We are an iron and aluminium foundry with its own machine and sheet shop, and we sell through dealers who install and service what they sell.
They are losing orders for handling heavy parts over a wide area, so we need a floor-mounted six-axis industrial robot arm.

1. It carries 150 kg at the tool flange and reaches 3,100 mm from the column's axis to the wrist centre. It must hold that load in any posture.
2. It serves the whole circle round its foot.
3. The three main axes run at 75°/s or more, and the wrist axes at 90°/s or more.
4. It returns to a taught point within ±0.15 mm.
5. The tool face is ISO 9409-1-160-6-M10.
6. The dealers' floor plates have eight M24 threads on a 930 mm circle, in pairs 9.5° either side of each diagonal.
7. A bought cabinet on 400 V three-phase feeds each motor separately, through plugs at the foot. Connected load is 22 kW.
8. Protection is IP65, at 10 to 55 °C.
9. Mass is at most 1,450 kg, so that a 1.5 t truck can set it down.
10. A dealer changes any motor on site with hand tools, with the arm left standing. He stocks as few kinds of motor and gearbox as possible.
11. Versions with another forearm length will follow. They must not need new tooling for the rest of the robot.
12. We plan 800 a year, at a works cost of €30,000 without the cabinet. We can't cut gears, and we have no heat-treatment furnace.

The designer's answer:

**Holding 150 kg at three metres**

I divide the reach into 350 mm from the column's axis to the shoulder, a 1,250 mm link arm and a 1,500 mm forearm. The tool flange lies 230 mm beyond the wrist centre. The hardest case is axis 2 with everything stretched out level. The load alone gives 150 × 9.81 × 2.98 m = 4.4 kN m. With my estimates for the moving links (280 kg for the link arm, 200 kg for the arm, 65 kg for the wrist) it comes to about 10 kN m.

A 5 kW servo motor with 27 N m, a 257:1 reducer and 85% efficiency gives 27 × 257 × 0.85 = 5.9 kN m for good and 14.2 kN m at peak. That isn't enough alone. A bigger drive for this axis would add a motor and a reducer to every dealer's shelf. A counterweight spends mass that I don't have, and a gas cylinder has to be recharged in the field. I choose coil springs.

The balancer swings on the column 695 mm from the shoulder axis and pulls on a 185 mm crank on the link arm. With the link arm upright, crank and pivot are in line, so the springs' 6.4 kN has no lever. With it level, the pin centres have moved from 510 to 719 mm apart. Three nested springs of 138 N/mm together then pull 6.4 + 0.138 × 209 = 35 kN at 179 mm, which is 6.3 kN m. Between those positions I estimate that at most 5.8 kN m is left to the drive. That is only 2% inside 5.9, on estimated masses, so it isn't shown to hold. The motor's supplier must also confirm 27 N m at 55 °C, as 40 °C is the usual rating; otherwise the springs must grow.

Axis 1 takes the same motor and reducer. Stretched out, the arm has about 3,300 kg m² by estimate, so 14.2 kN m brings it to 86°/s in about 0.35 s. Axis 3 carries 1,471 N × 1.73 m = 2.5 kN m of load plus its own links. There the same motor drives a smaller reducer, 325 mm instead of 450, at 213:1 for 4.9 kN m.

All six reducers are cycloidal, with their own angular-contact bearings. One arc minute of play at the shoulder is 0.8 mm at the wrist, which rules out ordinary planetary gears. It also means that I design no large bearings and the shop cuts no gears.

**A link arm on one side only**

A forked link arm would need a second shoulder bearing in line with the first. I screw a single arm to one face of the reducer instead. The forearm's centre line lies in the column's middle plane, and this falls between the two main bearings of reducer 2, so the payload hardly tilts them. The balancer does: its 35 kN pulls 0.2 m to one side of them, which is 7 kN m that the reducer's supplier must confirm. He must also confirm the tilt on reducer 1: 10 kN m plus 695 kg × 9.81 × 0.35 m, or 12.4 kN m at rest.

The link arm is ductile iron with 9 mm walls and crossed ribs, 288 mm wide at its waist. About 5.5 kN m acts there, doubled for braking. If I count only 150 mm of depth in each side wall, the bending stress is near 30 MPa. The load also twists the arm, from 0.3 m to the side; that has yet to be worked out. Base, column and balancer housing are ductile iron too. From the elbow on, the castings are A356 aluminium. In iron the forearm's tube alone would weigh about 17 kg more, 2 m from the shoulder. That is 0.33 kN m, more than axis 2 has left.

**Three wrist motors behind the elbow**

Motors at the wrist would put 24 kg or more near the end of the arm. I set three 2.6 kW motors behind the elbow, where they counterweigh the forearm, and drive the wrist through three concentric shafts of 38, 25 and 15 mm. The middle motor couples straight to the innermost shaft, and the outer two drive the tubes by toothed belts. Mitre gears and two more belts in the fork bring axes 5 and 6 round the corner.

The wrist reducers share one 230 mm size, with ratios of 179, 163 and 97. Axes 4, 5 and 6 get 1,400, 1,240 and 730 N m for good. On axis 5 that holds the load's centre 1,240 / 1,471 = 0.84 m from the axis, before the wrist's own weight.

The shaft bundle spans about 1.29 m between its end bearings. As one simple beam it would whirl near 2,800 rpm, and the motors run at 3,000. A steady bearing at the forearm's first joint cuts the longest span to about 0.72 m and lifts the critical speed roughly threefold. Steel shafts in an aluminium forearm also need room: over 1.6 m and 35 °C the difference is 0.65 mm. So the rear shaft ends slide in their pulleys and coupling on long keys.

For other reaches the forearm is in three pieces: a 558 mm arm, a 400 mm tube and a 542 mm wrist. A new length needs a new tube casting and three shafts.

**More than a full turn, with fourteen leads**

Axis 1 turns ±185°. A fixed stop can't allow that, so the stop trails: a block slides 70 mm either way on a 25 mm rod when a screw under the column pushes it.

The leads can't pass through the centre, because motor 1 stands there. They loop round the pedestal in a rolling half circle. There are 194 mm between deck and clamp boss. A lead that bears a bend of 7.5 diameters needs about 16 diameters of height, so nothing over 12 mm fits, and one thick cable is out. Each motor and each resolver gets its own lead of 8 to 11 mm, and the brakes and the earth one each. In three tiers they bend at 8.1 diameters or more. A sheet tray carries the upper run where it grows long. Cable rated only for 10 diameters won't do here.

**Making 800 a year**

Dies for castings of this size would never pay at this volume, so they are sand-cast, with 3 mm of stock on machined faces and cores for the hollows. The load-bearing aluminium castings go out for T6 treatment before machining. The base, duct and hub covers, the lids and the retaining plates are laser-cut from sheet and plate. Shafts are 42CrMo4, ground on their seats. With no furnace in the works, their bar must come quenched and tempered, and the balancer's springs from a spring maker. Pulleys are 7075, turned from bar, with their tooth gaps end-milled. Motors, reducers, mitre gears, belts, bearings, shaft seals and connectors are bought.

**Putting it together and opening it again**

The base is anchored first, with the trailing stop, reducer 1, connector boxes and cable tray. The column is lowered on, then come motor 1, the shoulder drive, the link arm and the balancer, whose springs are closed in under a press. Arm and wrist are built on the bench. The wrist, with tube and shafts, slides into the arm as one unit.

Motor 1 lifts out of the column's well, motors 2 and 3 come out to the left, and motor 6 to the rear. The brake leaves with its motor, so the axis must be propped first. With no load, the springs can lift the link arm off a prop, so axes 2 and 3 must each get a locking bolt, sized for both directions. Reducers 2 and 3 must also be drained, because their input gears come out through the oil seals.

**Against the brief**

1. Load and reach: 350 + 1,250 + 1,500 = 3,100 mm, met. Holding 150 kg at the flange is to be tested on axis 2. A load centred 200 mm ahead of the flange adds 0.3 kN m, and the worst posture can then be held only for a short time. So the cabinet is set to close axis 2's brake at every longer halt: it holds 45 × 257 = 11.6 kN m.
2. Full circle: met, ±185°.
3. Speed: met for a single move, with 84°/s on the slowest main axis and 100°/s on the slowest wrist axis. Lifting the heaviest case at full speed takes 5.8 kN m × 1.47 rad/s / 0.85 = 10 kW from a 5 kW motor, so such moves need pauses between them.
4. Repeatability: to be tested. No output has an encoder. At the flange, 0.15 mm is 0.17 arc minutes of axis 2, so the reducers' lost motion must be worked through first.
5. Tool face: met, with 6 × M10 and a 10 H7 pin hole on 160 mm, and a 100 H7 register.
6. Floor plate: met, with a foot 1,006 mm across and eight 25 mm holes on 930 mm, 9.5° either side of the diagonals.
7. Supply: met. The motors' ratings add up to 22.8 kW, so the cabinet is ordered with its whole draw capped at 22.
8. IP65 and temperature: to be tested. Motors, reducers and boxes are sealed, but the space under the base cover is not. So in the column, which opens into it, every joint of the leads is closed in glue-lined shrink sleeve.
9. Mass: to be weighed. I expect about 1,285 kg.
10. Service: two motors and five reducers to stock. That isn't the fewest: at 163:1 axis 6 would still make 110°/s, so it must share axis 5's reducer. Changing a motor on site with hand tools is missed so far, and stays to be tested. Motors 1, 2, 3 and 6 draw straight out, but 4 and 5 also need their belts threaded inside the arm, which must get a covered hand hole, and after any change the axis has to be zeroed by outside measurement. A shrunk pulley would have to go on warm, so pulleys, input gears and coupling all slide onto the motor shafts over their keys. A set screw holds each pulley and gear, and a clamping hub the coupling. On motors 1 and 2 that screw sits on the oil's side of the shaft seal, so it goes in with fresh thread lock, which seals its thread too.
11. Other forearms: met for the tooling. Axis 2 has nothing to spare, so a longer forearm must carry less.
12. Cost: not costed; quotes and shop times are still to be summed against €30,000. Sand casting, shared drives and laser-cut sheet serve it.

Three weak spots remain. Peak torques reach twice the reducers' rated values, which their supplier must confirm. The ring buffers of axis 1 stop a creeping arm; at full speed it carries about 3.7 kJ, far beyond a 15 mm ring. Crush tubes must replace them, with screw, rod and guide to match; their stroke has to be worked out and must leave axis 1 its full circle, ±180°. The 15 mm buffers of axes 2 and 3 must be replaced likewise: at 84°/s the load alone brings 1.4 kJ to axis 2's. Leaning back, the link arm must still stop clear of the balancer. And the mastering gauges have no notches to feel, so each axis is zeroed by outside measurement. Each gauge needs a notch within reach on the neighbouring link.

**A swing that nothing catches yet**

The locking bolts, the new end stops of axes 1 to 3, the shared wrist reducer, the hand hole and the notches for the gauges aren't in the model that follows. All of them hold up its release; the end stops and the locking bolts come first.

design.py (build123d, millimetres) builds the pieces and their assembly, and ends with product, the parts list, where each made piece names the folder of its shop programs. Its other words: bodies: what moves as one, the first standing still; joins: how the copies of a body hold; joints: a tree, each at 0 in the pose drawn; stops: copies that meet at the end of a range; loops: pins that close a linkage; couples: gears, screws, belts and cables; followers: pushed along until they touch; springs: their two ends; cables: drawn only; order: each copy with the way it comes from, and how far; show: about six seconds of the product at work; stands: false if it is held, hung or bolted down; mounted: what a wall, door or bench holds; pushed: stays until it is moved on; yearly: how many are made in a year; spec: the ratings, loads, sizes and flows of such a product; drives: what moves each axis; tools: tool points with their payload; tolerances: datums, sizes and fits that matter, by piece. Part 1 of 5:

FILE: design.py
"""Each link has its own frame on its axis: X forward, Y to the robot's left, Z up when the link arm stands upright."""

import math
from bisect import bisect
from functools import cache
from itertools import accumulate
from typing import NamedTuple

from build123d import *


# ---------------------------------------------------------------- axes
SHOULDER_X, SHOULDER_Z = 350, 750
LINK_LENGTH = 1250
FOREARM_DROP = 55
ARM_LENGTH, EXTENSION_LENGTH, WRIST_LENGTH = 558, 400, 542
FOREARM = ARM_LENGTH + EXTENSION_LENGTH + WRIST_LENGTH
FLANGE_X = 230
POSE_2, POSE_3, POSE_5 = -48, 34, 96  # from link arm upright, forearm square to it, wrist straight
RANGE_1, RANGE_2, RANGE_3 = (-185, 185), (-56, 90), (-209, 65)
RANGE_4, RANGE_5, RANGE_6 = (-350, 350), (-125, 125), (-350, 350)

STOCK = 3  # on every cast face that is machined
LEAD_IN, EDGE_BREAK = 1, 0.5
PITCH = {3: 0.5, 4: 0.7, 5: 0.8, 6: 1, 8: 1.25, 10: 1.5, 12: 1.75, 16: 2, 20: 2.5, 24: 3}
CLEARANCE = {3: 3.4, 4: 4.5, 5: 5.5, 6: 6.6, 8: 9, 10: 11, 12: 13.5, 16: 17.5, 20: 22, 24: 25}
COUNTERBORE = {5: 11, 6: 12, 8: 15, 10: 18, 12: 20, 16: 26, 20: 34}
DRILL_POINT = 0.3  # of the diameter


# ---------------------------------------------------------------- planes and sketches
def top(z, x=0, y=0):
    return Plane((x, y, z), (1, 0, 0), (0, 0, 1))


def under(z, x=0, y=0):
    return Plane((x, y, z), (1, 0, 0), (0, 0, -1))


def right(y, x=0, z=0):
    return Plane((x, y, z), (1, 0, 0), (0, -1, 0))


def left(y, x=0, z=0):
    return Plane((x, y, z), (1, 0, 0), (0, 1, 0))


def front(x, y=0, z=0):
    return Plane((x, y, z), (0, 1, 0), (1, 0, 0))


def rear(x, y=0, z=0):
    return Plane((x, y, z), (0, 1, 0), (-1, 0, 0))


def flipped(plane):
    return Plane(plane.origin, plane.x_dir, -plane.z_dir)


def spun(plane, angle):
    """The same plane, turned about its normal."""
    return Plane(plane.origin, plane.x_dir.rotate(Axis((0, 0, 0), plane.z_dir), angle), plane.z_dir)


def radial(plane, radius, angle, height=0, lean=0):
    """A plane that faces outward from the given plane's normal; with lean, it lies on a cone that narrows upward."""
    way, (c, s) = spun(plane, angle).x_dir, polar(1, lean)
    return Plane(plane.origin + way * radius + plane.z_dir * height, plane.z_dir * c - way * s, way * c + plane.z_dir * s)


def normal(plane):
    return Axis(plane.origin, plane.z_dir)


def polar(radius, angle):
    return radius * math.cos(math.radians(angle)), radius * math.sin(math.radians(angle))


def ring(d, count, start=0.0):
    return [polar(d / 2, start + k * 360 / count) for k in range(count)]


def corners(a, b, x=0, y=0):
    return [(x + i * a / 2, y + j * b / 2) for i, j in ((-1, -1), (1, -1), (1, 1), (-1, 1))]


def outline(points, plane=Plane.XY):
    """A closed sketch through the points; a third number rounds that corner."""
    ends = []
    for a, b, c in zip(points[-1:] + points[:-1], points, points[1:] + points[:1]):
        p, radius = Vector(b[:2]), b[2] if len(b) > 2 else 0
        u, v = (Vector(a[:2]) - p).normalized(), (Vector(c[:2]) - p).normalized()
        half = math.radians(u.get_angle(v)) / 2
        back = radius / math.tan(half)
        ends.append((p + u * back, p + (u + v).normalized() * radius * (1 / math.sin(half) - 1) if radius else None, p + v * back))
    edges = []
    for (start, middle, end), following in zip(ends, ends[1:] + ends[:1]):
        if middle is not None:
            edges.append(Edge.make_three_point_arc(start, middle, end))
        if (following[0] - end).length > 1e-6:
            edges.append(Edge.make_line(end, following[0]))
    face = Face(Wire(edges))
    return plane.from_local_coords(face if face.normal_at().Z > 0 else -face)


def profile(points, plane=Plane.XY):
    """Half a section, as (radius, height) about the plane's normal."""
    return outline(points, Plane(plane.origin, plane.x_dir, -plane.y_dir))


def stepped(*steps, chamfer=0.5, hole=False):
    """(radius, height) along a shaft or a bore from steps (diameter, from, to), with its edges chamfered."""
    points, way = [], 1 if hole else -1
    for k, (d, low, high) in enumerate(steps):
        for z, inward, other in ((low, 1, k - 1), (high, -1, k + 1)):
            exposed = not 0 <= other < len(steps) or (steps[other][0] - d) * way > 2 * chamfer
            points += [(d / 2 + way * chamfer, z), (d / 2, z + inward * chamfer)][::inward] if exposed else [(d / 2, z)]
    return points


def round_section(outside, inside=None):
    return profile(outside + (inside or [(0, outside[0][1]), (0, outside[-1][1])])[::-1])


def annulus(bore, d, low, high):
    return profile([(bore / 2, low), (d / 2, low), (d / 2, high), (bore / 2, high)])


def disc(d, plane=Plane.XY, at=(0, 0)):
    return plane.from_local_coords(Face(Wire.make_circle(d / 2, top(0, *at))))


def rounded_box(a, b, radius, plane=Plane.XY, at=(0, 0)):
    return outline([(*p, radius) for p in corners(a, b, *at)], plane)


def hexagon(across_flats, plane=Plane.XY):
    return outline(ring(across_flats / math.cos(math.pi / 6), 6), plane)


def hull(circles, plane=Plane.XY):
    """The taut outline round circles (x, y, radius), listed anticlockwise; one of negative radius presses in from outside."""
    ways = []
    for (x, y, r), (u, v, s) in zip(circles, circles[1:] + circles[:1]):
        ways.append(math.degrees(math.atan2(v - y, u - x) - math.acos((r - s) / math.hypot(u - x, v - y))))
    edges = []
    for k, (x, y, r) in enumerate(circles):
        u, v, s = circles[(k + 1) % len(circles)]
        start, sweep = ways[k - 1], (ways[k] - ways[k - 1]) % 360 - 360 * (r < 0)
        arc = [Vector(x, y) + Vector(polar(r, start + sweep * t)) for t in (0, 0.5, 1)]
        edges += [Edge.make_three_point_arc(*arc), Edge.make_line(arc[2], Vector(u, v) + Vector(polar(s, ways[k])))]
    return plane.from_local_coords(Face(Wire(edges)))


def radial_box(r0, r1, width, angle, plane, radius=5):
    """A rounded rectangle that points away from the plane's origin."""
    return outline([(*tuple(Vector(p).rotate(Axis.Z, angle))[:2], radius) for p in corners(r1 - r0, width, (r0 + r1) / 2)], plane)


# ---------------------------------------------------------------- lofted bodies
def cross_section(x, y0, y1, z0, z1, n, mid, slope):
    """The outline across X: y0 to y1 wide at height mid, z0 to z1 high; n is 2 for an ellipse, 6 for nearly square."""
    y, half, edges = (y0 + y1) / 2, (y1 - y0) / 2, []
    for high, power in zip((z1 - mid, z0 - mid), n):
        lean = min(slope * abs(high), 0.6 * half)
        turns = [k * math.pi / 400 for k in range(401)]
        rise = [abs(math.sin(t)) ** (2 / power) if 0 < k < 400 else 0 for k, t in enumerate(turns)]
        fine = [Vector(x, y + (half - lean * r) * math.copysign(abs(math.cos(t)) ** (2 / power), math.cos(t)), mid + high * r) for t, r in zip(turns, rise)]
        run = [0, *accumulate((b - a).length for a, b in zip(fine, fine[1:]))]
        spots = [(bisect(run, s := run[-1] * k / 12) - 1, s) for k in range(1, 12)]
        points = [fine[0], *(fine[i] + (fine[i + 1] - fine[i]) * ((s - run[i]) / (run[i + 1] - run[i])) for i, s in spots), fine[-1]]
        ways = [Vector(0, -lean, way * high).normalized() * (run[-1] / 12) for way in (1, -1)]
        edges.append(Edge.make_spline(points, ways, parameters=list(range(13)), scale=False))
    return Wire(edges)


def even(rows, count=22):
    """Rows at even steps, on curves that pass through the given ones and never overshoot them."""
    flat = [(*r[:5], *(r[5] if isinstance(r[5], tuple) else (r[5], r[5])), r[6]) for r in rows]
    steps = [math.hypot(b[0] - a[0], max(abs(v - u) for u, v in zip(a[1:5], b[1:5]))) for a, b in zip(flat, flat[1:])]
    rates = [[(v - u) / h for u, v in zip(a, b)] for a, b, h in zip(flat, flat[1:], steps)]
    slopes = [rates[0], *([2 * p * q / (p + q) if p * q > 0 else 0 for p, q in zip(a, b)] for a, b in zip(rates, rates[1:])), rates[-1]]
    out = []
    for i in range(count):
        s, k = i * sum(steps) / (count - 1), 0
        while k < len(steps) - 1 and s > steps[k]:
            s, k = s - steps[k], k + 1
        t, h = s / steps[k], steps[k]
        r = [(1 + 2 * t) * (1 - t) ** 2 * a + t * (1 - t) ** 2 * h * p + t * t * (3 - 2 * t) * b + t * t * (t - 1) * h * q for a, b, p, q in zip(flat[k], flat[k + 1], slopes[k], slopes[k + 1])]
        out.append((*r[:5], (r[5], r[6]), r[7]))
    return out


def lofted(rows, at=Plane.XY, wall=0.0, draft=1.5):
    """A smooth solid along the plane's X through rows (x, y0, y1, z0, z1, n, mid); with wall, the room inside it."""
    rows = [(r[0], r[1] + wall, r[2] - wall, r[3] + wall, r[4] - wall, *r[5:]) for r in rows]
    return Solid.make_loft([at * cross_section(*r, math.tan(math.radians(draft))) for r in even(rows)])


# ---------------------------------------------------------------- machined features; the plane's normal points at the tool
class Flat(NamedTuple):
    """A faced area."""
    name: str
    plane: Plane
    area: Face
    above: float = STOCK + 1

    def solids(self):
        return [Solid.extrude(self.plane.from_local_coords(self.area), self.plane.z_dir * self.above)]


class Pocket(NamedTuple):
    """A milled pocket, or with island the step round a spigot of that diameter."""
    name: str
    plane: Plane
    area: Face
    depth: float
    above: float = STOCK + 1
    island: float = 0

    def solids(self):
        floor = self.plane.offset(-self.depth)
        room = Solid.extrude(floor.from_local_coords(self.area), self.plane.z_dir * (self.depth + self.above))
        if self.island:
            r, h = self.island / 2, self.depth + self.above + 1
            room = room.cut(Solid.revolve(profile([(0, -1), (r, -1), (r, self.depth - LEAD_IN), (r - LEAD_IN - self.above - 1, h), (0, h)], floor), 360, normal(floor)))
        return [room]


class Seat(NamedTuple):
    """A round seat with a flat floor and a lead-in."""
    name: str
    plane: Plane
    d: float
    depth: float
    above: float = STOCK + 1
    lead: float = LEAD_IN

    def solids(self):
        r = self.d / 2
        mouth = [(r, -self.lead), (r + self.lead, 0), (r + self.lead, 0.01), (r, 0.01)] if self.lead else []
        return [Solid.revolve(profile([(0, -self.depth), (r, -self.depth), *mouth, (r, self.above), (0, self.above)], self.plane), 360, normal(self.plane))]


class BackFace(NamedTuple):
    """A face behind a flange, cut through the flange's bore by a disc cutter."""
    name: str
    plane: Plane
    d: float
    depth: float
    bore: float

    def solids(self):
        return [Solid.extrude(disc(self.d, self.plane), self.plane.z_dir * -self.depth)]


class Holes(NamedTuple):
    """kind: through, tap (blind), tap through, ream (blind), ream through, or flat (a counterbore or spot face)."""
    name: str
    plane: Plane
    spots: list
    d: float
    depth: float
    kind: str = "through"
    above: float = 0.5

    @property
    def drill(self):
        return round(self.d - PITCH[self.d] + 0.01, 1) if "tap" in self.kind else self.d - (0.5 if self.d > 13 else 0.2) if "ream" in self.kind else self.d

    @property
    def drilled(self):
        return self.depth + {"tap": 2 * PITCH.get(self.d, 0), "ream": 1}.get(self.kind, 0)

    def solids(self):
        r, core = self.d / 2, self.drill / 2
        floor = [(core, -self.depth), (core, -self.drilled), (0, -self.drilled - DRILL_POINT * self.drill)] if self.kind in ("tap", "ream") else [(0, -self.depth)]
        hole = Solid.revolve(profile([(0, self.above), (r, self.above), (r, -self.depth), *floor]), 360, Axis.Z)
        return [hole.moved(self.plane.location * Pos(*spot)) for spot in self.spots]

    def from_behind(self, thickness):
        return self._replace(plane=flipped(self.plane.offset(-thickness)), spots=[(x, -y) for x, y in self.spots])


class Bolts(NamedTuple):
    """Screws into the tapped face; their heads bear at grip above it."""
    face: Plane
    spots: list
    size: int
    length: int
    grip: float

    def tapped(self, name, through=0):
        return Holes(name, self.face, self.spots, self.size, through or math.ceil(self.length - self.grip + max(2, 1.5 * PITCH[self.size])), "tap through" if through else "tap")

    def clear(self, name, above=0.5):
        return Holes(name, self.face.offset(self.grip), self.spots, CLEARANCE[self.size], self.grip + 0.5, above=above)

    def sunk(self, name, depth):
        return Holes(name, self.face.offset(self.grip), self.spots, COUNTERBORE[self.size], 0, "flat", depth)

    @property
    def places(self):
        return [self.face.location * Pos(x, y, self.grip) for x, y in self.spots]


def machine(*features):
    """Takes the features out of the part that is being built."""
    for feature in features:
        if not isinstance(feature, Holes):
            add(feature.solids(), mode=Mode.SUBTRACT, clean=False)
    for counterbores in (True, False):
        if holes := [solid for f in features if isinstance(f, Holes) and (f.kind == "flat") == counterbores for solid in f.solids()]:
            add(holes, mode=Mode.SUBTRACT, clean=False)


def faces_in(part, plane):
    return [face for face in part.faces().filter_by(GeomType.PLANE) if face.normal_at().dot(plane.z_dir) > 0.9999 and plane.contains(face.center(), 0.01)]


def parallel(rim, by, up, count=120):
    """A flat outline, so much wider all round; a free curve stays one curve."""
    if not rim.edges().filter_by(GeomType.BSPLINE):
        return rim.offset_2d(by)
    steps = [k / count for k in range(count + 1)]
    curve = Edge.make_spline(rim.positions(steps[:-1]), periodic=True, parameters=steps)
    out = by * math.copysign(1, (curve % 0).cross(up).dot(curve @ 0 - curve.center(CenterOf.MASS)))
    return Wire([Edge.make_spline([curve @ t + (curve % t).cross(up) * out for t in steps[:-1]], periodic=True, parameters=steps)])


def break_edges(part, *cuts):
    """Chamfers the outlines of the faces that these cuts leave."""
    for rim, up in [(face.outer_wire(), cut.plane.z_dir) for cut in cuts for face in faces_in(part, cut.plane)]:
        land = Solid.make_loft([parallel(rim, depth - EDGE_BREAK, up).translate(up * -depth) for depth in (-1, 3)], ruled=True)
        add(Solid.extrude(Face(parallel(rim, 2, up).translate(up * 0.5)), up * -2.5) - land, mode=Mode.SUBTRACT, clean=False)


def named(features, *names):
    return [f for f in features if f.name in names]


# ---------------------------------------------------------------- bought drives
class Reducer(NamedTuple):
    """A cycloidal reducer with its main bearings. Its output face is z = 0 and its case lies below."""
    flange_d: int
    body_d: int
    carrier_d: int
    length: int
    flange_top: int
    flange_seat: int
    case_circle: int
    case_screw: tuple
    carrier_circle: int
    carrier_screw: int
    group: tuple  # screws in each of the carrier's three posts, and degrees between them
    bore: int

    def case_bolts(self, mount):
        return Bolts(mount.offset(-self.flange_seat), ring(self.case_circle, 16, 11.25), *self.case_screw, self.flange_seat - self.flange_top)

    @property
    def carrier_spots(self):
        count, step = self.group
        return [polar(self.carrier_circle / 2, post + (k - (count - 1) / 2) * step) for post in (0, 120, 240) for k in range(count)]

    def carrier_bolts(self, mount, length, grip):
        return Bolts(mount, self.carrier_spots, self.carrier_screw, length, grip)

    def seat(self, mount, spare=2):
        return Seat("reducer seat", mount.offset(-self.flange_seat), self.body_d, self.length - self.flange_seat + spare)


class Motor(NamedTuple):
    """An AC servo motor with brake and resolver. Its flange face is z = 0 and its shaft points up."""
    side: int
    length: int
    flange: int
    spigot_d: int
    circle: int
    screw: tuple
    shaft_d: int
    shaft: int
    key: int
    stator_d: int
    rotor_d: int
    hole_d: float

    def bolts(self, mount, spacer=0):
        return Bolts(mount, ring(self.circle, 4, 45), self.screw[0], self.screw[1] + spacer, self.flange + spacer)

    def plugs(self):
        """The mouths of the power and the signal socket."""
        return [(self.side / 2 + 24, way * self.side / 6, -self.length + 25) for way in (1, -1)]


MAIN_REDUCER = Reducer(450, 385, 330, 125, 65, 100, 418, (16, 60), 270, 16, (4, 15), 63)  # axes 1 and 2
ELBOW_REDUCER = Reducer(325, 270, 230, 115, 46, 76, 298, (12, 50), 180, 16, (3, 22), 42)
WRIST_REDUCER = Reducer(230, 186, 150, 70, 15, 40, 207, (8, 40), 126, 10, (3, 22), 50)  # axes 4, 5 and 6
MAIN_MOTOR = Motor(192, 236, 16, 180, 215, (12, 35), 38, 80, 10, 170, 104, CLEARANCE[12])  # IEC 60072 flange F215
WRIST_MOTOR = Motor(126, 215, 12, 110, 130, (8, 25), 24, 60, 8, 108, 64, 10)  # IEC 60072 flange F130
RATIO_1, RATIO_2, RATIO_3, RATIO_4, RATIO_5, RATIO_6 = 257, 257, 213, 179, 163, 97
SPIGOT = 6  # depth of the motors' and the carriers' registers

# ---------------------------------------------------------------- base
FOOT_R, FOOT_FLATS, FOOT_EDGE, FOOT_HEIGHT = 503, 445, 42, 100
BASE_WALL, BASE_RIM_R, PEDESTAL_R = 11, 428, 232
ANCHOR_CIRCLE, ANCHOR_SEAT, ANCHOR_SPREAD = 930, 40, 9.5  # 8 x M24
ANCHOR_ANGLES = (45, 135, 225, 315)
ANCHORS = [polar(ANCHOR_CIRCLE / 2, a + s * ANCHOR_SPREAD) for a in ANCHOR_ANGLES for s in (-1, 1)]
COVER_R, COVER_TOP_R, COVER_FOOT, COVER_TOP, COVER_T, COVER_SEAM = 430, 402, FOOT_HEIGHT + 1, 284, 1.52, 0.1  # the seam in degrees
COVER_LEAN = math.degrees(math.atan2(COVER_R - COVER_TOP_R, COVER_TOP - COVER_FOOT))
COVER_SCREW_Z, COVER_LUG_TOP, COVER_PLAY, COVER_ANGLES = 116, 130, 0.1, [22.5 + 45 * k for k in range(8)]
CARRIER_1_Z = 280
CLOCKING_1 = 84  # keeps the carrier's screws from under the barrel
MOUNT_1 = spun(top(CARRIER_1_Z), CLOCKING_1)
PEDESTAL_Z = CARRIER_1_Z - MAIN_REDUCER.flange_seat
BOX_WALL_X, BOX_Y, BOX_Z, BOX_SIDE, BOX_DEPTH, BOX_WALL = -525, 92, 105, 170, 70, 6  # the connector boxes
BOX_WINDOW = (80, 44, 50)  # width, height, and its middle above the floor
STOP_X, STOP_TRAVEL, STOP_WIDTH, STOP_BLOCK, STOP_POST, STOP_ROD_Z, STOP_HEIGHT = -285, 70, 76.2, 40, 26, 50, 72  # the trailing stop of axis 1
STOP_END = STOP_BLOCK / 2 + STOP_TRAVEL + 15
STOP_PAD_ROOM = [(STOP_X - 30, 10 - STOP_END, 10), (18 - PEDESTAL_R, 10 - STOP_END, 10), (-PEDESTAL_R - 16, 0, PEDESTAL_R),
                 (18 - PEDESTAL_R, STOP_END - 10, 10), (STOP_X - 30, STOP_END - 10, 10)]  # its pad is hollow up to the pedestal's wall
BOX_FACES = [spun(rear(BOX_WALL_X, way * BOX_Y, BOX_Z), 180) for way in (1, -1)]
STOP_BOLTS = Bolts(top(PEDESTAL_Z, STOP_X), corners(52, 2 * STOP_END + STOP_POST), 12, 80, STOP_HEIGHT - 13)
BOX_BOLTS = Bolts(top(0), corners(116, 70, 0, -10), 6, 20, BOX_WALL + 3)
CASE_BOLTS_1 = MAIN_REDUCER.case_bolts(MOUNT_1)
BASE_CABLE_HOLE = (-305, 192)
DRAIN_PAD_R, DRAIN_ANGLE, DRAIN_Z, DRAFT = 246, CLOCKING_1 + 180, 159, 1.5  # the oil drain of reducer 1
BASE_DRAINS = Holes("drains", top(FOOT_HEIGHT), [polar(330, 22.5 + 45 * k) for k in range(-3, 3)], 9, BASE_WALL + 1)


# ---------------------------------------------------------------- cable loop of axis 1
class Lead(NamedTuple):
    """A lead of the loop: lane is its place outward from a clamp's middle, and tier its height over the clamp's foot."""
    name: str
    d: int
    lane: float
    tier: int


LOOP_CLAMP_R, LOOP_CLAMP_WIDTH, LOOP_CLAMP_HEIGHT, LOOP_STUD = 364, 60, 35, 8
LOOP_START, LOOP_BEND, LOOP_END = 102, -20, 80  # where it is clamped on the base, turns back, and is clamped under the column
# Each motor and resolver has a thin lead of its own. The leads lie loose and greased in three tiers, the thickest on the outside of the bend.
LEAD_GRADE = "PUR robot cable for continuous flexing at 7.5 x d"
TIERS, POWER_PITCH, SIGNAL_PITCH, ENTRY_SPREAD = (8, 19, 29), 14, 9, 1.2  # they spread by that factor in the boxes' grommets
POWER_ROWS = ([*[(f"motor {axis} lead, 4 G 2.5 mm2, screened, 1000 V", 11) for axis in (1, 2, 3)], ("brake lead, 12 x 0.75 mm2", 11)],
              [*[(f"motor {axis} lead, 4 G 1.5 mm2, screened, 1000 V", 9) for axis in (4, 5, 6)], ("earth lead, 6 mm2", 7)])
POWER_LEADS = [Lead(name, d, (1.5 - k) * POWER_PITCH, tier) for row, tier in zip(POWER_ROWS, TIERS) for k, (name, d) in enumerate(row)]
SIGNAL_ORDER = (1, 4, 2, 5, 3, 6)  # as their sockets lie across the resolver board
SIGNAL_LEADS = [Lead(f"resolver {axis} lead, 4 x 2 x 0.25 mm2, screened", 8, (2.5 - k) * SIGNAL_PITCH, TIERS[2]) for k, axis in enumerate(SIGNAL_ORDER)]
# A tray carries the upper run where it grows long, and the tray's rim keeps it out of the trailing stop.
TRAY_ARC, TRAY_R, TRAY_T, TRAY_RIM_R, TRAY_RIM_HEIGHT, TRAY_RIM_SHORT = (82, 220), (305, 400), 1.9, 328, 20, 1  # the rim ends short by so many degrees
TRAY_NOTCH_R, TRAY_NOTCH_ARC = 324, (158, 202)  # room for the trailing stop
TRAY_LIP, TRAY_LIP_R, TRAY_LIP_ANGLE = 20, 5, 30
POST_R, POST_ANGLES, POST_SEAT, POST_LENGTH, POST_THREAD, POST_STUDS = 315, (95, 130, 214), 2, 155, 6, (9, 11)
POST_FACE, POSTS = top(FOOT_HEIGHT - POST_SEAT), [polar(POST_R, angle) for angle in POST_ANGLES]

# ---------------------------------------------------------------- rotating column
SKIRT_R, SKIRT_Z, DECK_R, DECK_Z, WELL_R, COLUMN_WALL = 445, 290, 340, 400, 168, 11
MOTOR_1_Z = 325
CARRIER_2_Y = -90
BARREL_R, BARREL_Y, BARREL_END, BARREL_MOUTH = 245, CARRIER_2_Y + MAIN_REDUCER.flange_seat, 228, 176
MOTOR_2_Y = 63
MOUNT_2 = right(CARRIER_2_Y, SHOULDER_X, SHOULDER_Z)
FLANK_Y = BARREL_Y + 3
FLANK = [(x, FLANK_Y - w, FLANK_Y + w, z0, z1, n, mid) for x, w, z0, z1, n, mid in (  # the wall that sweeps from the deck up to the barrel
    (-322, 128, 200, 470, (3, 4), 330), (-285, 194, 200, 620, (3, 4), 330), (-230, 254, 200, 705, (3, 4), 330), (-140, 311, 200, 750, (2.9, 4), 330),
    (-40, 338, 200, 795, (2.7, 4), 330), (50, 337, 200, 865, (2.5, 4), 330), (150, 307, 200, 925, (2.4, 4), 335), (230, 256, 200, 945, (2.6, 4), 370),
    (300, 206, 215, 900, (3, 2.8), 520), (350, 196, 335, 850, (3, 2.6), 610), (410, 192, 450, 820, (3, 2.6), 660), (490, 185, 552, 800, (3, 2.6), 700))]
CHIN_ROOM = ((376, 338, 150, 80, 204), (530, 440, 156, 90, 222))  # the hollow under the barrel: z, front, y and radius of its corner, y at its rear
CHIN_REAR = 284
TOWER = (-178, 196, 170, 110, 735)  # x, y, length, width and top of the harness tower behind the barrel
BALANCER_PIVOT_R, CRANK_R, BALANCER_ANGLE = 695, 185, 188.5
PIVOT_X, PIVOT_Z = SHOULDER_X + polar(BALANCER_PIVOT_R, BALANCER_ANGLE)[0], SHOULDER_Z + polar(BALANCER_PIVOT_R, BALANCER_ANGLE)[1]
BALANCER_Y, EAR_GAP, EAR_T, PIN_D = -220, 183, 37, 40
LUG_2_R, LUG_WIDTH = 254, 30
BUFFER_D, BUFFER_H, BUFFER_STUD, BUFFER_2_Y = 30, 15, 8, -56
SHOULDER = right(0, SHOULDER_X, SHOULDER_Z)
EAR = [(-250, 745, 70), (-435, 745, 92), (-435, 560, 150)]  # its head: x, z, radius
EAR_RIB = [(-195, DECK_Z - 5), (-229, 590, 20), (-288, 590), (-288, 578), (-239, 578, 8), (-207, DECK_Z - 5)]  # ties the inner ear to the flank and is open to the rear
PIVOT_FACES = [right(BALANCER_Y - EAR_GAP - EAR_T, PIVOT_X, PIVOT_Z), left(BALANCER_Y + EAR_GAP + EAR_T, PIVOT_X, PIVOT_Z)]
PIVOT_BOLTS = [Bolts(face, ring(58, 3, 90), 6, 16, 6) for face in PIVOT_FACES]
MOTOR_1, MOTOR_2 = spun(under(MOTOR_1_Z), -90), spun(right(MOTOR_2_Y, SHOULDER_X, SHOULDER_Z), 180)
CARRIER_BOLTS_1 = MAIN_REDUCER.carrier_bolts(MOUNT_1, 50, 27)
CASE_BOLTS_2 = MAIN_REDUCER.case_bolts(MOUNT_2)
MOTOR_BOLTS_1, MOTOR_BOLTS_2 = MAIN_MOTOR.bolts(flipped(MOTOR_1)), MAIN_MOTOR.bolts(flipped(MOTOR_2))._replace(length=30)
SEAL_T, MAIN_SEAL, ELBOW_SEAL, SEAL_CARRIER_D, SEAL_CARRIER_T, MOTOR_FACE_D = 8, (60, 80), (40, 62), 184, 14, 274
STOP_PIN = Bolts(under(CARRIER_1_Z - SPIGOT), [(-STOP_X, 0)], 20, 40, 0)  # its head meets the trailing stop
LUG_2 = 50  # where the link arm's stop lug stands when it is upright
STOP_2_GAP = 2 + math.degrees((LUG_WIDTH + BUFFER_H) / LUG_2_R)
STOPS_2 = (LUG_2 - RANGE_2[1] - STOP_2_GAP, LUG_2 - RANGE_2[0] + STOP_2_GAP)
BAND_T, BAND_Y, BAND_ARC = 1.52, (-42, 34), (-20, 100)
BAND_SCREWS, BAND_EDGE, BAND_BREAK = (-12, 40, 92), 11, 0.3
HOSE_D, HOSE_OUT, DRESS_OUT, CLAMP_1 = 60, (268, 452), (70, 450), (240, -190)
LEAD_WAY, LEAD_WAYS = 56, [left(163, 0, 520), radial(SHOULDER, BARREL_R - 40, 215, -180)]  # for the leads of motors 1 and 2
OIL_PLUG, OIL_PLUGS, GAUGE = 16, [(0, -122), (0, 122)], 12
OIL_PLUGS_2 = [*OIL_PLUGS, (OIL_PLUGS[1][1], 0)]  # reducer 2 has a level plug too
LOOP_BOSS_Z, LUG_BACKING = SKIRT_Z + 4, 36

# ---------------------------------------------------------------- link arm
HUB_R, HUB_Y, HUB_SKIRT_Y, HUB_SEAT_Y, HUB_RECESS_R = 232, -187, -46, -130, 160
HEAD_R, CARRIER_3_Y, HEAD_SEAT_Y, HEAD_RECESS_R = 160, -185, -212, 122
LINK_WALL, LINK_BACK_Y, DUCT_WIDTH, DUCT_FLOOR = 9, -414, 126, -332
LINK_ROWS = [(z, -w, w, 0, back, (n, 9), 190) for z, w, back, n in (
    (-90, 222, 430, 2.5), (0, 236, 432, 2.5), (100, 228, 434, 2.5), (200, 210, 436, 2.5), (350, 184, 438, 2.6), (500, 166, 439, 2.7), (700, 151, 440, 2.9),
    (900, 144, 440, 3), (1100, 147, 440, 3), (1250, 158, 440, 3), (1290, 159, 440, 3))]
LINK_FRAME = Plane((0, 0, 0), (0, 0, 1), (0, -1, 0))
LINK_SIDE = [(-96, -80), (-108, 90, 900), (-152, 510, 3000), (-191, 950, 1500), (-191, LINK_LENGTH - 10), (-280, LINK_LENGTH - 10), (-298, 1160, 200), (-352, 1055, 300), (LINK_BACK_Y - STOCK, 985),
             (LINK_BACK_Y - STOCK, 190), (-366, 125, 200), (-310, -5, 200), (-240, -66, 120), (-200, -80)]  # (y, z, radius), seen from the front
CRANK = polar(CRANK_R, BALANCER_ANGLE)
CHEEK_Y, CHEEK_T, CHEEK_R = -253, 36, 62
EYE_RING_D, EYE_RING_WIDTH = 62, 65  # the rod end's inner ring
CRANK_SHOULDER_D, CRANK_PLAY, CRANK_DRAW = 46, 0.04, 0.5  # the crank pin's shoulder, its sliding fit, and the room under its head
CRANK_PAD = right(BALANCER_Y + EYE_RING_WIDTH / 2, *CRANK)  # the shoulder clamps the ring against it
HORN_SECTION = [(179, 160), (212, 160), (212, 230, 200), (206, 310), (191, 310)]  # the hollow where the beam's front meets the hub
HORN_SIDE = [(-162, -40), (-240, -40, 20), (-288, 10, 30), (-298, 38, 8), (-200, 80, 20), (-162, 80)]  # that hollow from the front
COVER_PLATE = 3.04
LINK_COVER = (205, 975, 168)  # from, to, width
STOP_3_R, STOP_3_ANGLE, STOP_3_Y = 204, -73, -120
STOP_RIB_T, STOP_RIB_Y = 18, -192  # the rib from wall to wall that carries the stop lug of axis 3
ELBOW = right(0, 0, LINK_LENGTH)
CARRIER_BOLTS_2 = MAIN_REDUCER.carrier_bolts(right(CARRIER_2_Y), 65, CARRIER_2_Y - HUB_SEAT_Y)
CARRIER_BOLTS_3 = ELBOW_REDUCER.carrier_bolts(ELBOW.offset(-CARRIER_3_Y), 50, 27)
LINK_COVER_BOLTS = Bolts(right(LINK_BACK_Y), [(x, LINK_COVER[0] + 45 + 170 * k) for k in range(5) for x in (-74, 74)], 6, 16, COVER_PLATE)
HUB_COVER_BOLTS = Bolts(right(HUB_Y + 5), ring(180, 3, 60), 6, 16, COVER_PLATE)
EARTH_SCREW, LUG_T = (6, 10), 1.2  # and its cable lug
LINK_EARTH = right(DUCT_FLOOR, 0, 380)
TIE_HOLES = Holes("hose ties", right(DUCT_FLOOR), [(x, z) for z in (240, 522, 802) for x in (-52, 0, 52)], 9, LINK_WALL + 1)
CRANK_BOLTS = Bolts(right(CHEEK_Y - CHEEK_T, *CRANK), ring(58, 3, 90), 6, 16, 6 + CRANK_DRAW)

# ---------------------------------------------------------------- balancer, about its pivot
BALANCER_SECTION = [(135, -92, 25), (135, 92, 25), (0, 160, 120), (-135, 92, 25), (-135, -92, 25), (0, -160, 120)]
BALANCER_REAR, BALANCER_FRONT, BALANCER_WALL, SPRING_SEAT, GUIDE = -342, 228, 7, 212, (175, 250)
TRUNNION_Y, BUSH_D, BUSH_LENGTH = EAR_GAP - 0.5, 50, 40
ROD_D, ROD_LENGTH, ROD_END, PLATE_T = 38, 708, 90, 24
# Three nested springs, shot-peened: 138 N/mm, 6.4 kN with the link arm upright, 35 kN and 6.3 kN m with it level.
# Of the 10 kN m that arm and rated load ask at worst, they leave at most 5.8 to the drive.
PLATE_STEP, PLATE_HUB = 14, 24
SPRINGS = {"outer": (26, 240, 6.75, 536, 0), "inner": (20, 180, 9.5, 560, 0), "core": (15, 132, 12.75, 539, PLATE_STEP)}  # wire, outside, active coils, free length, seat on the plate
LID_T = 12.7  # the lid holds the springs' preload when the rod is unpinned, and comes off only under a press
BALANCER_LID_BOLTS = Bolts(rear(BALANCER_REAR), corners(232, 156), 8, 25, LID_T)
CRANK_NOW = polar(CRANK_R, BALANCER_ANGLE - POSE_2)
EYE = math.dist((PIVOT_X, PIVOT_Z), (SHOULDER_X + CRANK_NOW[0], SHOULDER_Z + CRANK_NOW[1]))
BALANCER_TILT = math.degrees(math.asin((SHOULDER_Z + CRANK_NOW[1] - PIVOT_Z) / EYE))
SPRING_PLATE_X = EYE - ROD_END - ROD_LENGTH
SPRING_FITTED = SPRING_SEAT - SPRING_PLATE_X

# ---------------------------------------------------------------- arm, extension and wrist housing
MOUNT_3 = right(CARRIER_3_Y)
ARM_REAR, ARM_WALL, MOTOR_3_Y, ARM_BOSS_R = -250, 11, 150, 166
ARM_ROWS = [(x, z0, z1, -y1, -y0, n, 0) for x, z0, z1, y0, y1, n in (
    (ARM_REAR - STOCK, -304, 186, -82, 100, 8), (-120, -308, 180, -82, 112, 7), (0, -290, 162, -82, 120, 4.5), (150, -246, 130, -92, 124, 3.2),
    (300, -206, 96, -112, 124, 2.4), (450, -184, 73, -123, 125, 2), (545, -182, 72, -127, 127, 2))]
ARM_FLANGE_D, ARM_FLANGE_T, ARM_REGISTER = 284, 22, 226
TUBE_D, TUBE_WALL, TUBE_BORE, TUBE_REGISTER, TUBE_FLANGE_T = 238, 10, 150, 166, 18
REAR_CENTRES, ADAPTER_LENGTH, REAR_WALL, BULKHEAD_X = 152, 75, 20, -168  # the drives behind the elbow
BELT_SHIFT = 1  # motors 4 and 5 have this much room in their bores and on their screws, and are pushed outward to tension their belts
REAR_FACE, ARM_FRONT = rear(ARM_REAR, 0, -FOREARM_DROP), front(ARM_LENGTH, 0, -FOREARM_DROP)
MOTOR_3 = spun(right(MOTOR_3_Y), 180)
MOTOR_4, MOTOR_5 = (front(ARM_REAR, 0, way * REAR_CENTRES - FOREARM_DROP) for way in (1, -1))
MOTOR_6 = front(ARM_REAR - ADAPTER_LENGTH, 0, -FOREARM_DROP)
CASE_BOLTS_3, MOTOR_BOLTS_3 = ELBOW_REDUCER.case_bolts(MOUNT_3), MAIN_MOTOR.bolts(flipped(MOTOR_3))
MOTOR_BOLTS_4, MOTOR_BOLTS_5, MOTOR_BOLTS_6 = WRIST_MOTOR.bolts(flipped(MOTOR_4)), WRIST_MOTOR.bolts(flipped(MOTOR_5)), WRIST_MOTOR.bolts(REAR_FACE, ADAPTER_LENGTH)
EXTENSION_BOLTS = Bolts(top(0), ring(262, 16, 11.25), 10, 35, TUBE_FLANGE_T)
HOUSING_BOLTS = Bolts(under(0), ring(192, 12, 15), 10, 40, 20)  # inside the extension
STOP_3_GAP = 2 + math.degrees((LUG_WIDTH + BUFFER_H + 7) / STOP_3_R)
STOPS_3 = (STOP_3_ANGLE + RANGE_3[1] + STOP_3_GAP, STOP_3_ANGLE + RANGE_3[0] - STOP_3_GAP)
STOP_WEB_T, STOP_3_SPAN = 14, (30, 154)  # the curved web that joins both stops, and how far they reach to the right
JUNCTION = (185, -30, 110, 270, 70)  # x, z, length, height and depth of the junction box
JUNCTION_BOLTS = Bolts(left(MOTOR_3_Y, *JUNCTION[:2]), [(0, -50), (0, 50)], 8, 25, 10)
HOSE_3_X, HOSE_3_Z, CLAMP_HEIGHT = 300, 136, 50  # the hose crosses the arm ahead of the stops, where the link arm never comes
CLAMP_3, LOAD_PADS = top(HOSE_3_Z - CLAMP_HEIGHT, HOSE_3_X, -78), ((130, 190), (410, 104))
OIL_FACE_3, LIFTING_HOLE = left(MOTOR_3_Y - 16), (65, -293)
CAP_D, HOUSING_CAP = 60, 96
STEADY_FACE, STEADY_HUB, STEADY_SPOKE, STEADY_HEIGHT = -5, 104, 14, 28  # the bearing in the extension that keeps the long shafts from whirling

# ---------------------------------------------------------------- in-line wrist, about the wrist centre
CARRIER_4_X, CARRIER_5_Y, CARRIER_6_X = -320, 115, 200
MOUNT_4, MOUNT_5, MOUNT_6 = front(CARRIER_4_X), left(CARRIER_5_Y), front(CARRIER_6_X)
HOUSING_LENGTH = WRIST_LENGTH + CARRIER_4_X - WRIST_REDUCER.flange_seat
FORK_RIGHT, FORK_FLOOR, FORK_RIM, FORK_LEFT, SIDE_COVER_Y = -101, -120, -150, 148, -181
CROSS_5_X, CROSS_6_X = -264, -204  # the two cross shafts
FORK_ROWS = [(x, -h, h, -y1, -y0, n, 0) for x, h, y0, y1, n in (
    (CARRIER_4_X - SPIGOT - STOCK, 90, -90, 90, 2), (-300, 95, -108, 100, 2.3), (-250, 94, -128, 118, 2.8), (-190, 88, -134, 134, 3.5), (-120, 80, -128, 143, 4.2), (-60, 66, -122, 143, 4.5))]
BELT_CASE, BELT_RIM = [(CROSS_5_X, 0, 56), (0, 0, 74)], 15
SWING_R, SWING_RIGHT, NOSE_R, THROAT_X, THROAT_ANGLE = 118, -98, 114, -148, 180 - RANGE_5[1]
FORK_CAP, TIP_X = left(126, -244), -167
BUFFER_5_R, BUFFER_5_Y, BUFFER_5_SINK = 137, 24, 11  # the buffers of axis 5 are sunk in the throat, and face the pads on the nose
CAP_5_D, CAP_5_T = 220, 16
TOOL_FLANGE_D, TOOL_FLANGE_T = 216, FLANGE_X - CARRIER_6_X
CASE_BOLTS_4, CASE_BOLTS_5, CASE_BOLTS_6 = (WRIST_REDUCER.case_bolts(mount) for mount in (MOUNT_4, MOUNT_5, MOUNT_6))
CARRIER_BOLTS_4 = Bolts(flipped(MOUNT_4), WRIST_REDUCER.carrier_spots, 10, 90, WRIST_REDUCER.length)
CARRIER_BOLTS_5 = WRIST_REDUCER.carrier_bolts(MOUNT_5, 55, FORK_LEFT - CARRIER_5_Y + 5.5)
CARRIER_BOLTS_6 = WRIST_REDUCER.carrier_bolts(MOUNT_6, 35, 19)


def belt_case(inset=0.0, plane=Plane.XY):
    return hull([(x, y, r - inset) for x, y, r in BELT_CASE], plane)


def rim_spot(share, way):
    """A place on the belt case's rim, share of the way from its rear to its front circle."""
    (x, _, r), (u, _, s) = BELT_CASE
    return x + (u - x) * share, way * (r + (s - r) * share - BELT_RIM / 2)


SIDE_COVER_BOLTS = Bolts(right(FORK_RIM), [*[rim_spot(share, way) for share in (0.02, 0.33, 0.64, 0.95) for way in (1, -1)], *[polar(BELT_CASE[1][2] - BELT_RIM / 2, a) for a in (-30, 30)],
                                           (CROSS_5_X - BELT_CASE[0][2] + BELT_RIM / 2, 0)], 6, 25, 14)
SIDE_COVER_DOWELS = [rim_spot(0.17, 1), rim_spot(0.8, -1)]
RETAINER_T = 2.66
PLATE_BOLTS = Bolts(right(FORK_FLOOR), [(x, way * y) for x, y in (((CROSS_5_X + CROSS_6_X) / 2, 32), (-160, 30), (-62, 36)) for way in (1, -1)], 5, 10, RETAINER_T)
INPUT_6_FLOOR = CARRIER_6_X - WRIST_REDUCER.length - 8
RING_BOLTS = Bolts(front(INPUT_6_FLOOR), ring(66, 3, 90), 5, 10, RETAINER_T)
RETAINER_BOLTS = Bolts(rear(BULKHEAD_X, 0, -FOREARM_DROP), ring(93, 3, 90), 5, 10, RETAINER_T)
ROLLER_D, ROLLER_WIDTH, ROLLER_HUB, ROLLER_HEIGHT, ROLLER_THROW, ROLLER_SINK = 44, 23, 28, 25, 5, 7.5  # two eccentric rollers on one screw tension the wrist's belts
ROLLER_BOLT = Bolts(right(FORK_FLOOR), [(-104, 23.5)], 8, 55, RETAINER_T + 2 * ROLLER_HEIGHT - ROLLER_SINK)

# ---------------------------------------------------------------- wrist drive train
BEARINGS = {"6002": (15, 32, 9), "6902": (15, 28, 7), "61907": (35, 55, 10), "6205": (25, 52, 15), "6010": (50, 80, 16), "61914": (70, 100, 16)}
LARGE_BEARINGS = ("61907", "6010", "61914")
SHAFT_4, SHAFT_5, SHAFT_6 = (38, 30.1), (25, 17), (15, 0)  # outside and bore
BEVEL_TEETH, BEVEL_MODULE, BEVEL_FACE, BEVEL_SEAT, BEVEL_BACK = 22, 2, 10, 22, 41  # seat and back: from the apex
PRESS, SHRINK, SPIGOT_PLAY = 0.012, 0.045, 0.16  # at a bearing's rings, off the bore of a hub that is shrunk on, off a spigot
GEAR_PRESS, SLIDE = 0.015, 0.08  # off a mitre gear's bore; off the shaft ends that slide in the rear pulleys as the arm grows with heat
SET_SCREW, GEAR_SCREW_Z, PULLEY_SCREW_Z = 5, 50, 31  # and where it holds an input gear or a pulley on a motor's shaft, opposite the key
SEAT_6205 = BEARINGS["6205"][1] - PRESS
WIDE_KEY, LONG_KEY, SMALL_KEY, COUPLING_KEY = (6, 4, 2.5, 14), (6, 4, 2.5, 25), (5, 5, 3, 14), (5, 5, 3, 25)  # DIN 6885: width, height, depth in the shaft, length
FLAT = 1.5  # on the shafts that drive reducers 5 and 6
BELT_PITCH, BELT_WIDTH, BELT_BACK, PULLEY_WIDTH, PULLEY_FLANGE, GROOVE_D, GROOVE_DEPTH = 8, 20, 2.6, 24, 2, 5.56, 3.4  # HTD 8M
REAR_TEETH, WRIST_TEETH = 32, 23
REAR_BELT, BELT_5, BELT_6 = 560, 720, 600
PULLEY_5_X, PULLEY_4_X, MOTOR_PULLEY_LENGTH = ARM_REAR + REAR_WALL + 2, ARM_REAR + REAR_WALL + 28, 50
PULLEY_6_Y, PULLEY_5_Y = -FORK_FLOOR + 4, -FORK_FLOOR + 28.5  # to the right of the wrist centre
COLLAR_D, INNER_BEARING, OUTER_BEARING = 31, BEVEL_BACK, -FORK_FLOOR - BEARINGS["6205"][2]
SHAFT_4_SPAN = (PULLEY_4_X + 14, FOREARM + CARRIER_4_X - WRIST_REDUCER.length + 20)  # in the arm's frame
SHAFT_5_SPAN = (PULLEY_5_X, FOREARM + CROSS_5_X - BEVEL_SEAT)
SHAFT_6_SPAN = (ARM_REAR - 12, FOREARM + TIP_X)
THROUGH_SPAN = (SIDE_COVER_Y + 1, CARRIER_5_Y - WRIST_REDUCER.length + 25)
INPUT_6_END = CARRIER_6_X - WRIST_REDUCER.length + 25
GUIDE_BUSHES = (250, 730)
BORE_PLUG = (SHAFT_5[1] + 2, 7)  # diameter before it is pressed in, and length; in the fork's hollow cross shaft it keeps the gears' grease from the belts
STEADY_X = ARM_LENGTH + STEADY_FACE + 2

# ---------------------------------------------------------------- connector boxes
GASKET_T, WASHER = 2, (6.4, 12, 1.6)  # a washer round each screw stops the gasket's squeeze at a fifth
LID_Z = BOX_DEPTH + WASHER[2]
LID_BOLTS = Bolts(top(BOX_DEPTH), corners(BOX_SIDE - 20, BOX_SIDE - 20), 6, 16, WASHER[2] + COVER_PLATE)
BOX_EARTH, ENTRY_Y, ENTRY_T = top(20, 0, 20), BOX_WINDOW[2] - BOX_Z, 11
BOARD_SIZE, BOARD_Y, BOARD_T = (130, 86), 20, 1.6
BOARD_BOLTS = Bolts(top(24), corners(BOARD_SIZE[0] - 10, BOARD_SIZE[1] - 10, 0, BOARD_Y), 3, 8, BOARD_T)
MOTOR_SOCKET, DATA_SOCKET, DATA_SOCKET_D, PROBE_SOCKET, PROBE_SOCKET_D = (112, 36), (0, -50), 25, (-45, -50), 16
SOCKET_BOLTS = Bolts(top(LID_Z + COVER_PLATE), corners(130, 32), 4, 12, 4)


# ================================================================ base and column
def flank_of(plane, radius, angle, height, way, width=LUG_WIDTH):
    """The side face of a radial lug; way 1 looks anticlockwise."""
    lug = radial(plane, radius, angle, height)
    side = plane.z_dir.cross(lug.z_dir) * way
    return Plane(lug.origin + side * width / 2, plane.z_dir, side)


def stud_hole(name, plane, size=BUFFER_STUD, depth=14):
    return Holes(name, plane, [(0, 0)], size, depth, "tap", 2)


def cover_inside(z):
    return COVER_R - COVER_T - (z - COVER_FOOT) * math.tan(math.radians(COVER_LEAN))


COVER_FACES = [radial(Plane.XY, cover_inside(COVER_SCREW_Z), angle, COVER_SCREW_Z, COVER_LEAN) for angle in COVER_ANGLES]
DRAIN_1 = radial(Plane.XY, DRAIN_PAD_R - (DRAIN_Z - FOOT_HEIGHT + 5) * math.tan(math.radians(DRAFT)), DRAIN_ANGLE, DRAIN_Z, DRAFT)
LOOP_FACES = [spun(top(FOOT_HEIGHT, *polar(LOOP_CLAMP_R, LOOP_START)), LOOP_START), spun(under(LOOP_BOSS_Z, *polar(LOOP_CLAMP_R, LOOP_END)), -LOOP_END)]


@cache
def base_room():
    deck, floor = FOOT_HEIGHT - BASE_WALL, PEDESTAL_Z - 27 - BASE_WALL
    with BuildPart() as part:
        revolve(profile([(0, -10), (BASE_RIM_R, -10), (BASE_RIM_R - 4, deck, 20), (PEDESTAL_R - 14, deck, 15), (PEDESTAL_R - 22, floor - 10, 15), (PEDESTAL_R - 45, floor, 15), (0, floor)]), Axis.Z)
        extrude([radial_box(90, BASE_RIM_R + 10, 11, 45 * k, top(24)) for k in range(8)], 130, mode=Mode.SUBTRACT)  # ribs
    return part.part

@cache
def cast_base():
    width, height, middle = BOX_WINDOW
    with BuildPart() as lugs:  # for the cover's screws
        extrude([radial_box(COVER_R - 30, COVER_R + 10, 22, angle, top(FOOT_HEIGHT - 5), 3) for angle in COVER_ANGLES], COVER_LUG_TOP - FOOT_HEIGHT + 5, taper=DRAFT)
        revolve(profile([(0, 90), (cover_inside(90) - COVER_PLAY, 90), (cover_inside(140) - COVER_PLAY, 140), (0, 140)]), Axis.Z, mode=Mode.INTERSECT)
    with BuildPart() as part:
        revolve(profile([(0, PEDESTAL_Z + STOCK), (PEDESTAL_R, PEDESTAL_Z + STOCK), (PEDESTAL_R + 8, FOOT_HEIGHT, 20), (COVER_R + 16, FOOT_HEIGHT, 25),
                         (FOOT_R - 1, FOOT_EDGE + 6, 18), (FOOT_R, 8), (0, 8)]), Axis.Z)
        extrude(rounded_box(2 * FOOT_R + 20, 2 * FOOT_FLATS, 0), 300, taper=1.5, mode=Mode.INTERSECT)
        extrude([radial_box(432, 488, 196, angle, top(-STOCK), 15) for angle in ANCHOR_ANGLES], 12, taper=-3)  # the feet
        recesses = [radial_box(436, 560, width, angle, top(ANCHOR_SEAT + 2), 30) for width, angle in [(70, 0), *((232, a) for a in ANCHOR_ANGLES)]]
        extrude(recesses, 100, taper=-2, mode=Mode.SUBTRACT)
        extrude(rounded_box(100, 2 * BOX_Y + BOX_SIDE - 8, 8, top(8), (BOX_WALL_X + 56, 0)), 80)  # carrier of the connector boxes
        extrude(rounded_box(20, 2 * BOX_Y + BOX_SIDE, 5, top(8), (BOX_WALL_X + 10, 0)), PEDESTAL_Z + STOCK - 8)
        extrude(rounded_box(146, 2 * (STOP_END + STOP_POST) + 12, 10, top(FOOT_HEIGHT - 5), (STOP_X + 29, 0)), PEDESTAL_Z - FOOT_HEIGHT + 5 + STOCK)
        extrude(outline(STOP_PAD_ROOM, top(20)), PEDESTAL_Z - 20 - BASE_WALL, mode=Mode.SUBTRACT)
        add(lugs.part)
        extrude(radial_box(PEDESTAL_R - 12, DRAIN_PAD_R, 40, DRAIN_ANGLE, top(FOOT_HEIGHT - 5)), PEDESTAL_Z - FOOT_HEIGHT + 1, taper=DRAFT)
        add(base_room(), mode=Mode.SUBTRACT)
        extrude([rounded_box(width, height, 15, front(BOX_WALL_X - 5, way * BOX_Y, middle)) for way in (1, -1)], 150, mode=Mode.SUBTRACT)  # cable ways
        extrude(disc(90, top(70), BASE_CABLE_HOLE), 50, mode=Mode.SUBTRACT)
    return part.part


BASE_CUTS = [
    Flat("feet", under(0), rounded_box(1100, 1000, 0)),
    Flat("pedestal", top(PEDESTAL_Z), outline([(260, -260), (260, 260), (-230, 260), (-230, 150), (-340, 150), (-340, -150), (-230, -150), (-230, -260)])),
    *[stud_hole("cover", face, 6, 12) for face in COVER_FACES], stud_hole("loop clamp", LOOP_FACES[0], LOOP_STUD, BASE_WALL + 1)._replace(kind="tap through"),
    Holes("tray post seats", POST_FACE, POSTS, 16, 0, "flat", POST_SEAT + 1), Holes("tray posts", POST_FACE, POSTS, POST_THREAD, BASE_WALL - POST_SEAT + 1, "tap through"),
    Holes("oil way", DRAIN_1, [(0, 0)], 8, 58), stud_hole("oil plug", DRAIN_1, OIL_PLUG, 15),
    MAIN_REDUCER.seat(MOUNT_1), CASE_BOLTS_1.tapped("reducer 1"), STOP_BOLTS.tapped("trailing stop"),
    Holes("anchor seats", top(ANCHOR_SEAT), ANCHORS, 44, 0, "flat", 5), Holes("anchor bolts", top(ANCHOR_SEAT), ANCHORS, CLEARANCE[24], ANCHOR_SEAT + 1),
    Holes("locating pins", top(ANCHOR_SEAT + 2), ring(ANCHOR_CIRCLE, 4, 45), 20, ANCHOR_SEAT + 3, "ream through"),
    Holes("levelling screw", top(ANCHOR_SEAT + 2), [(ANCHOR_CIRCLE / 2 + 5, 0)], 20, ANCHOR_SEAT - 5, "tap through"),
    *[BOX_BOLTS._replace(face=face).tapped("connector box") for face in BOX_FACES], BASE_DRAINS]


def make_base():
    with BuildPart() as part:
        add(cast_base())
        machine(*BASE_CUTS)
    return part.part


def flank_plan(inset=0):
    """Seen from above, the flank keeps to the left of the link arm and clear of motor 1."""
    y, r = FLANK_Y + inset, WELL_R + 3 + inset
    return outline([(-320 + inset, y), (-r, y, 14), (-r, r, r - 40), (r, r, r - 40), (r, y, 14), (520, y), (520, 400), (-320 + inset, 400)], top(SKIRT_Z + 18 if not inset else DECK_Z - 20))


@cache
def column_room():
    """The hollow under the deck, with its ribs, and in the flank and the tower, where the harness runs."""
    deck, barrel, side, (x, y, length, width, height) = DECK_Z - COLUMN_WALL, flipped(SHOULDER), FLANK_Y + COLUMN_WALL + 4, TOWER
    with BuildPart() as flank:
        add(lofted(FLANK[:-2], wall=COLUMN_WALL + 2, draft=0))
        extrude(flank_plan(COLUMN_WALL), 700, mode=Mode.INTERSECT)
        extrude(outline([(-280, 370), (310, 370), (340, 500), (200, 1000), (-280, 1000)], right(400)), 400, mode=Mode.INTERSECT)
        loft([outline([(CHIN_REAR + 24, side), (nose, side, 10), (nose, corner, radius), (CHIN_REAR, wide)], top(z)) for z, nose, corner, radius, wide in CHIN_ROOM], ruled=True)
        revolve(profile([(0, 0), (BARREL_R - 3, 0), (BARREL_R - 3, 170, 110), (BARREL_MOUTH + 24, BARREL_END - 2, 12), (BARREL_MOUTH + 88, 330), (0, 330)], barrel), normal(barrel), mode=Mode.SUBTRACT)
        extrude(rounded_box(length - 60, width - 50, 20, top(DECK_Z + 60), (x - 12, y + 6)), height - DECK_Z - 60 - COLUMN_WALL)
    with BuildPart() as part:
        revolve(profile([(WELL_R + COLUMN_WALL + 10, SKIRT_Z - 30), (SKIRT_R - 12, SKIRT_Z - 30), (SKIRT_R - 14, SKIRT_Z + 10, 5), (DECK_R - 4, SKIRT_Z + 19, 20),
                         (DECK_R - COLUMN_WALL, deck, 10), (WELL_R + COLUMN_WALL, deck, 10), (WELL_R + COLUMN_WALL + 10, SKIRT_Z)]), Axis.Z)
        extrude([radial_box(WELL_R, DECK_R + 4, 30 if k == 0 else COLUMN_WALL, 45 * k, top(SKIRT_Z + 4)) for k in range(8)], 120, mode=Mode.SUBTRACT)
        add(flank.part)
    return part.part
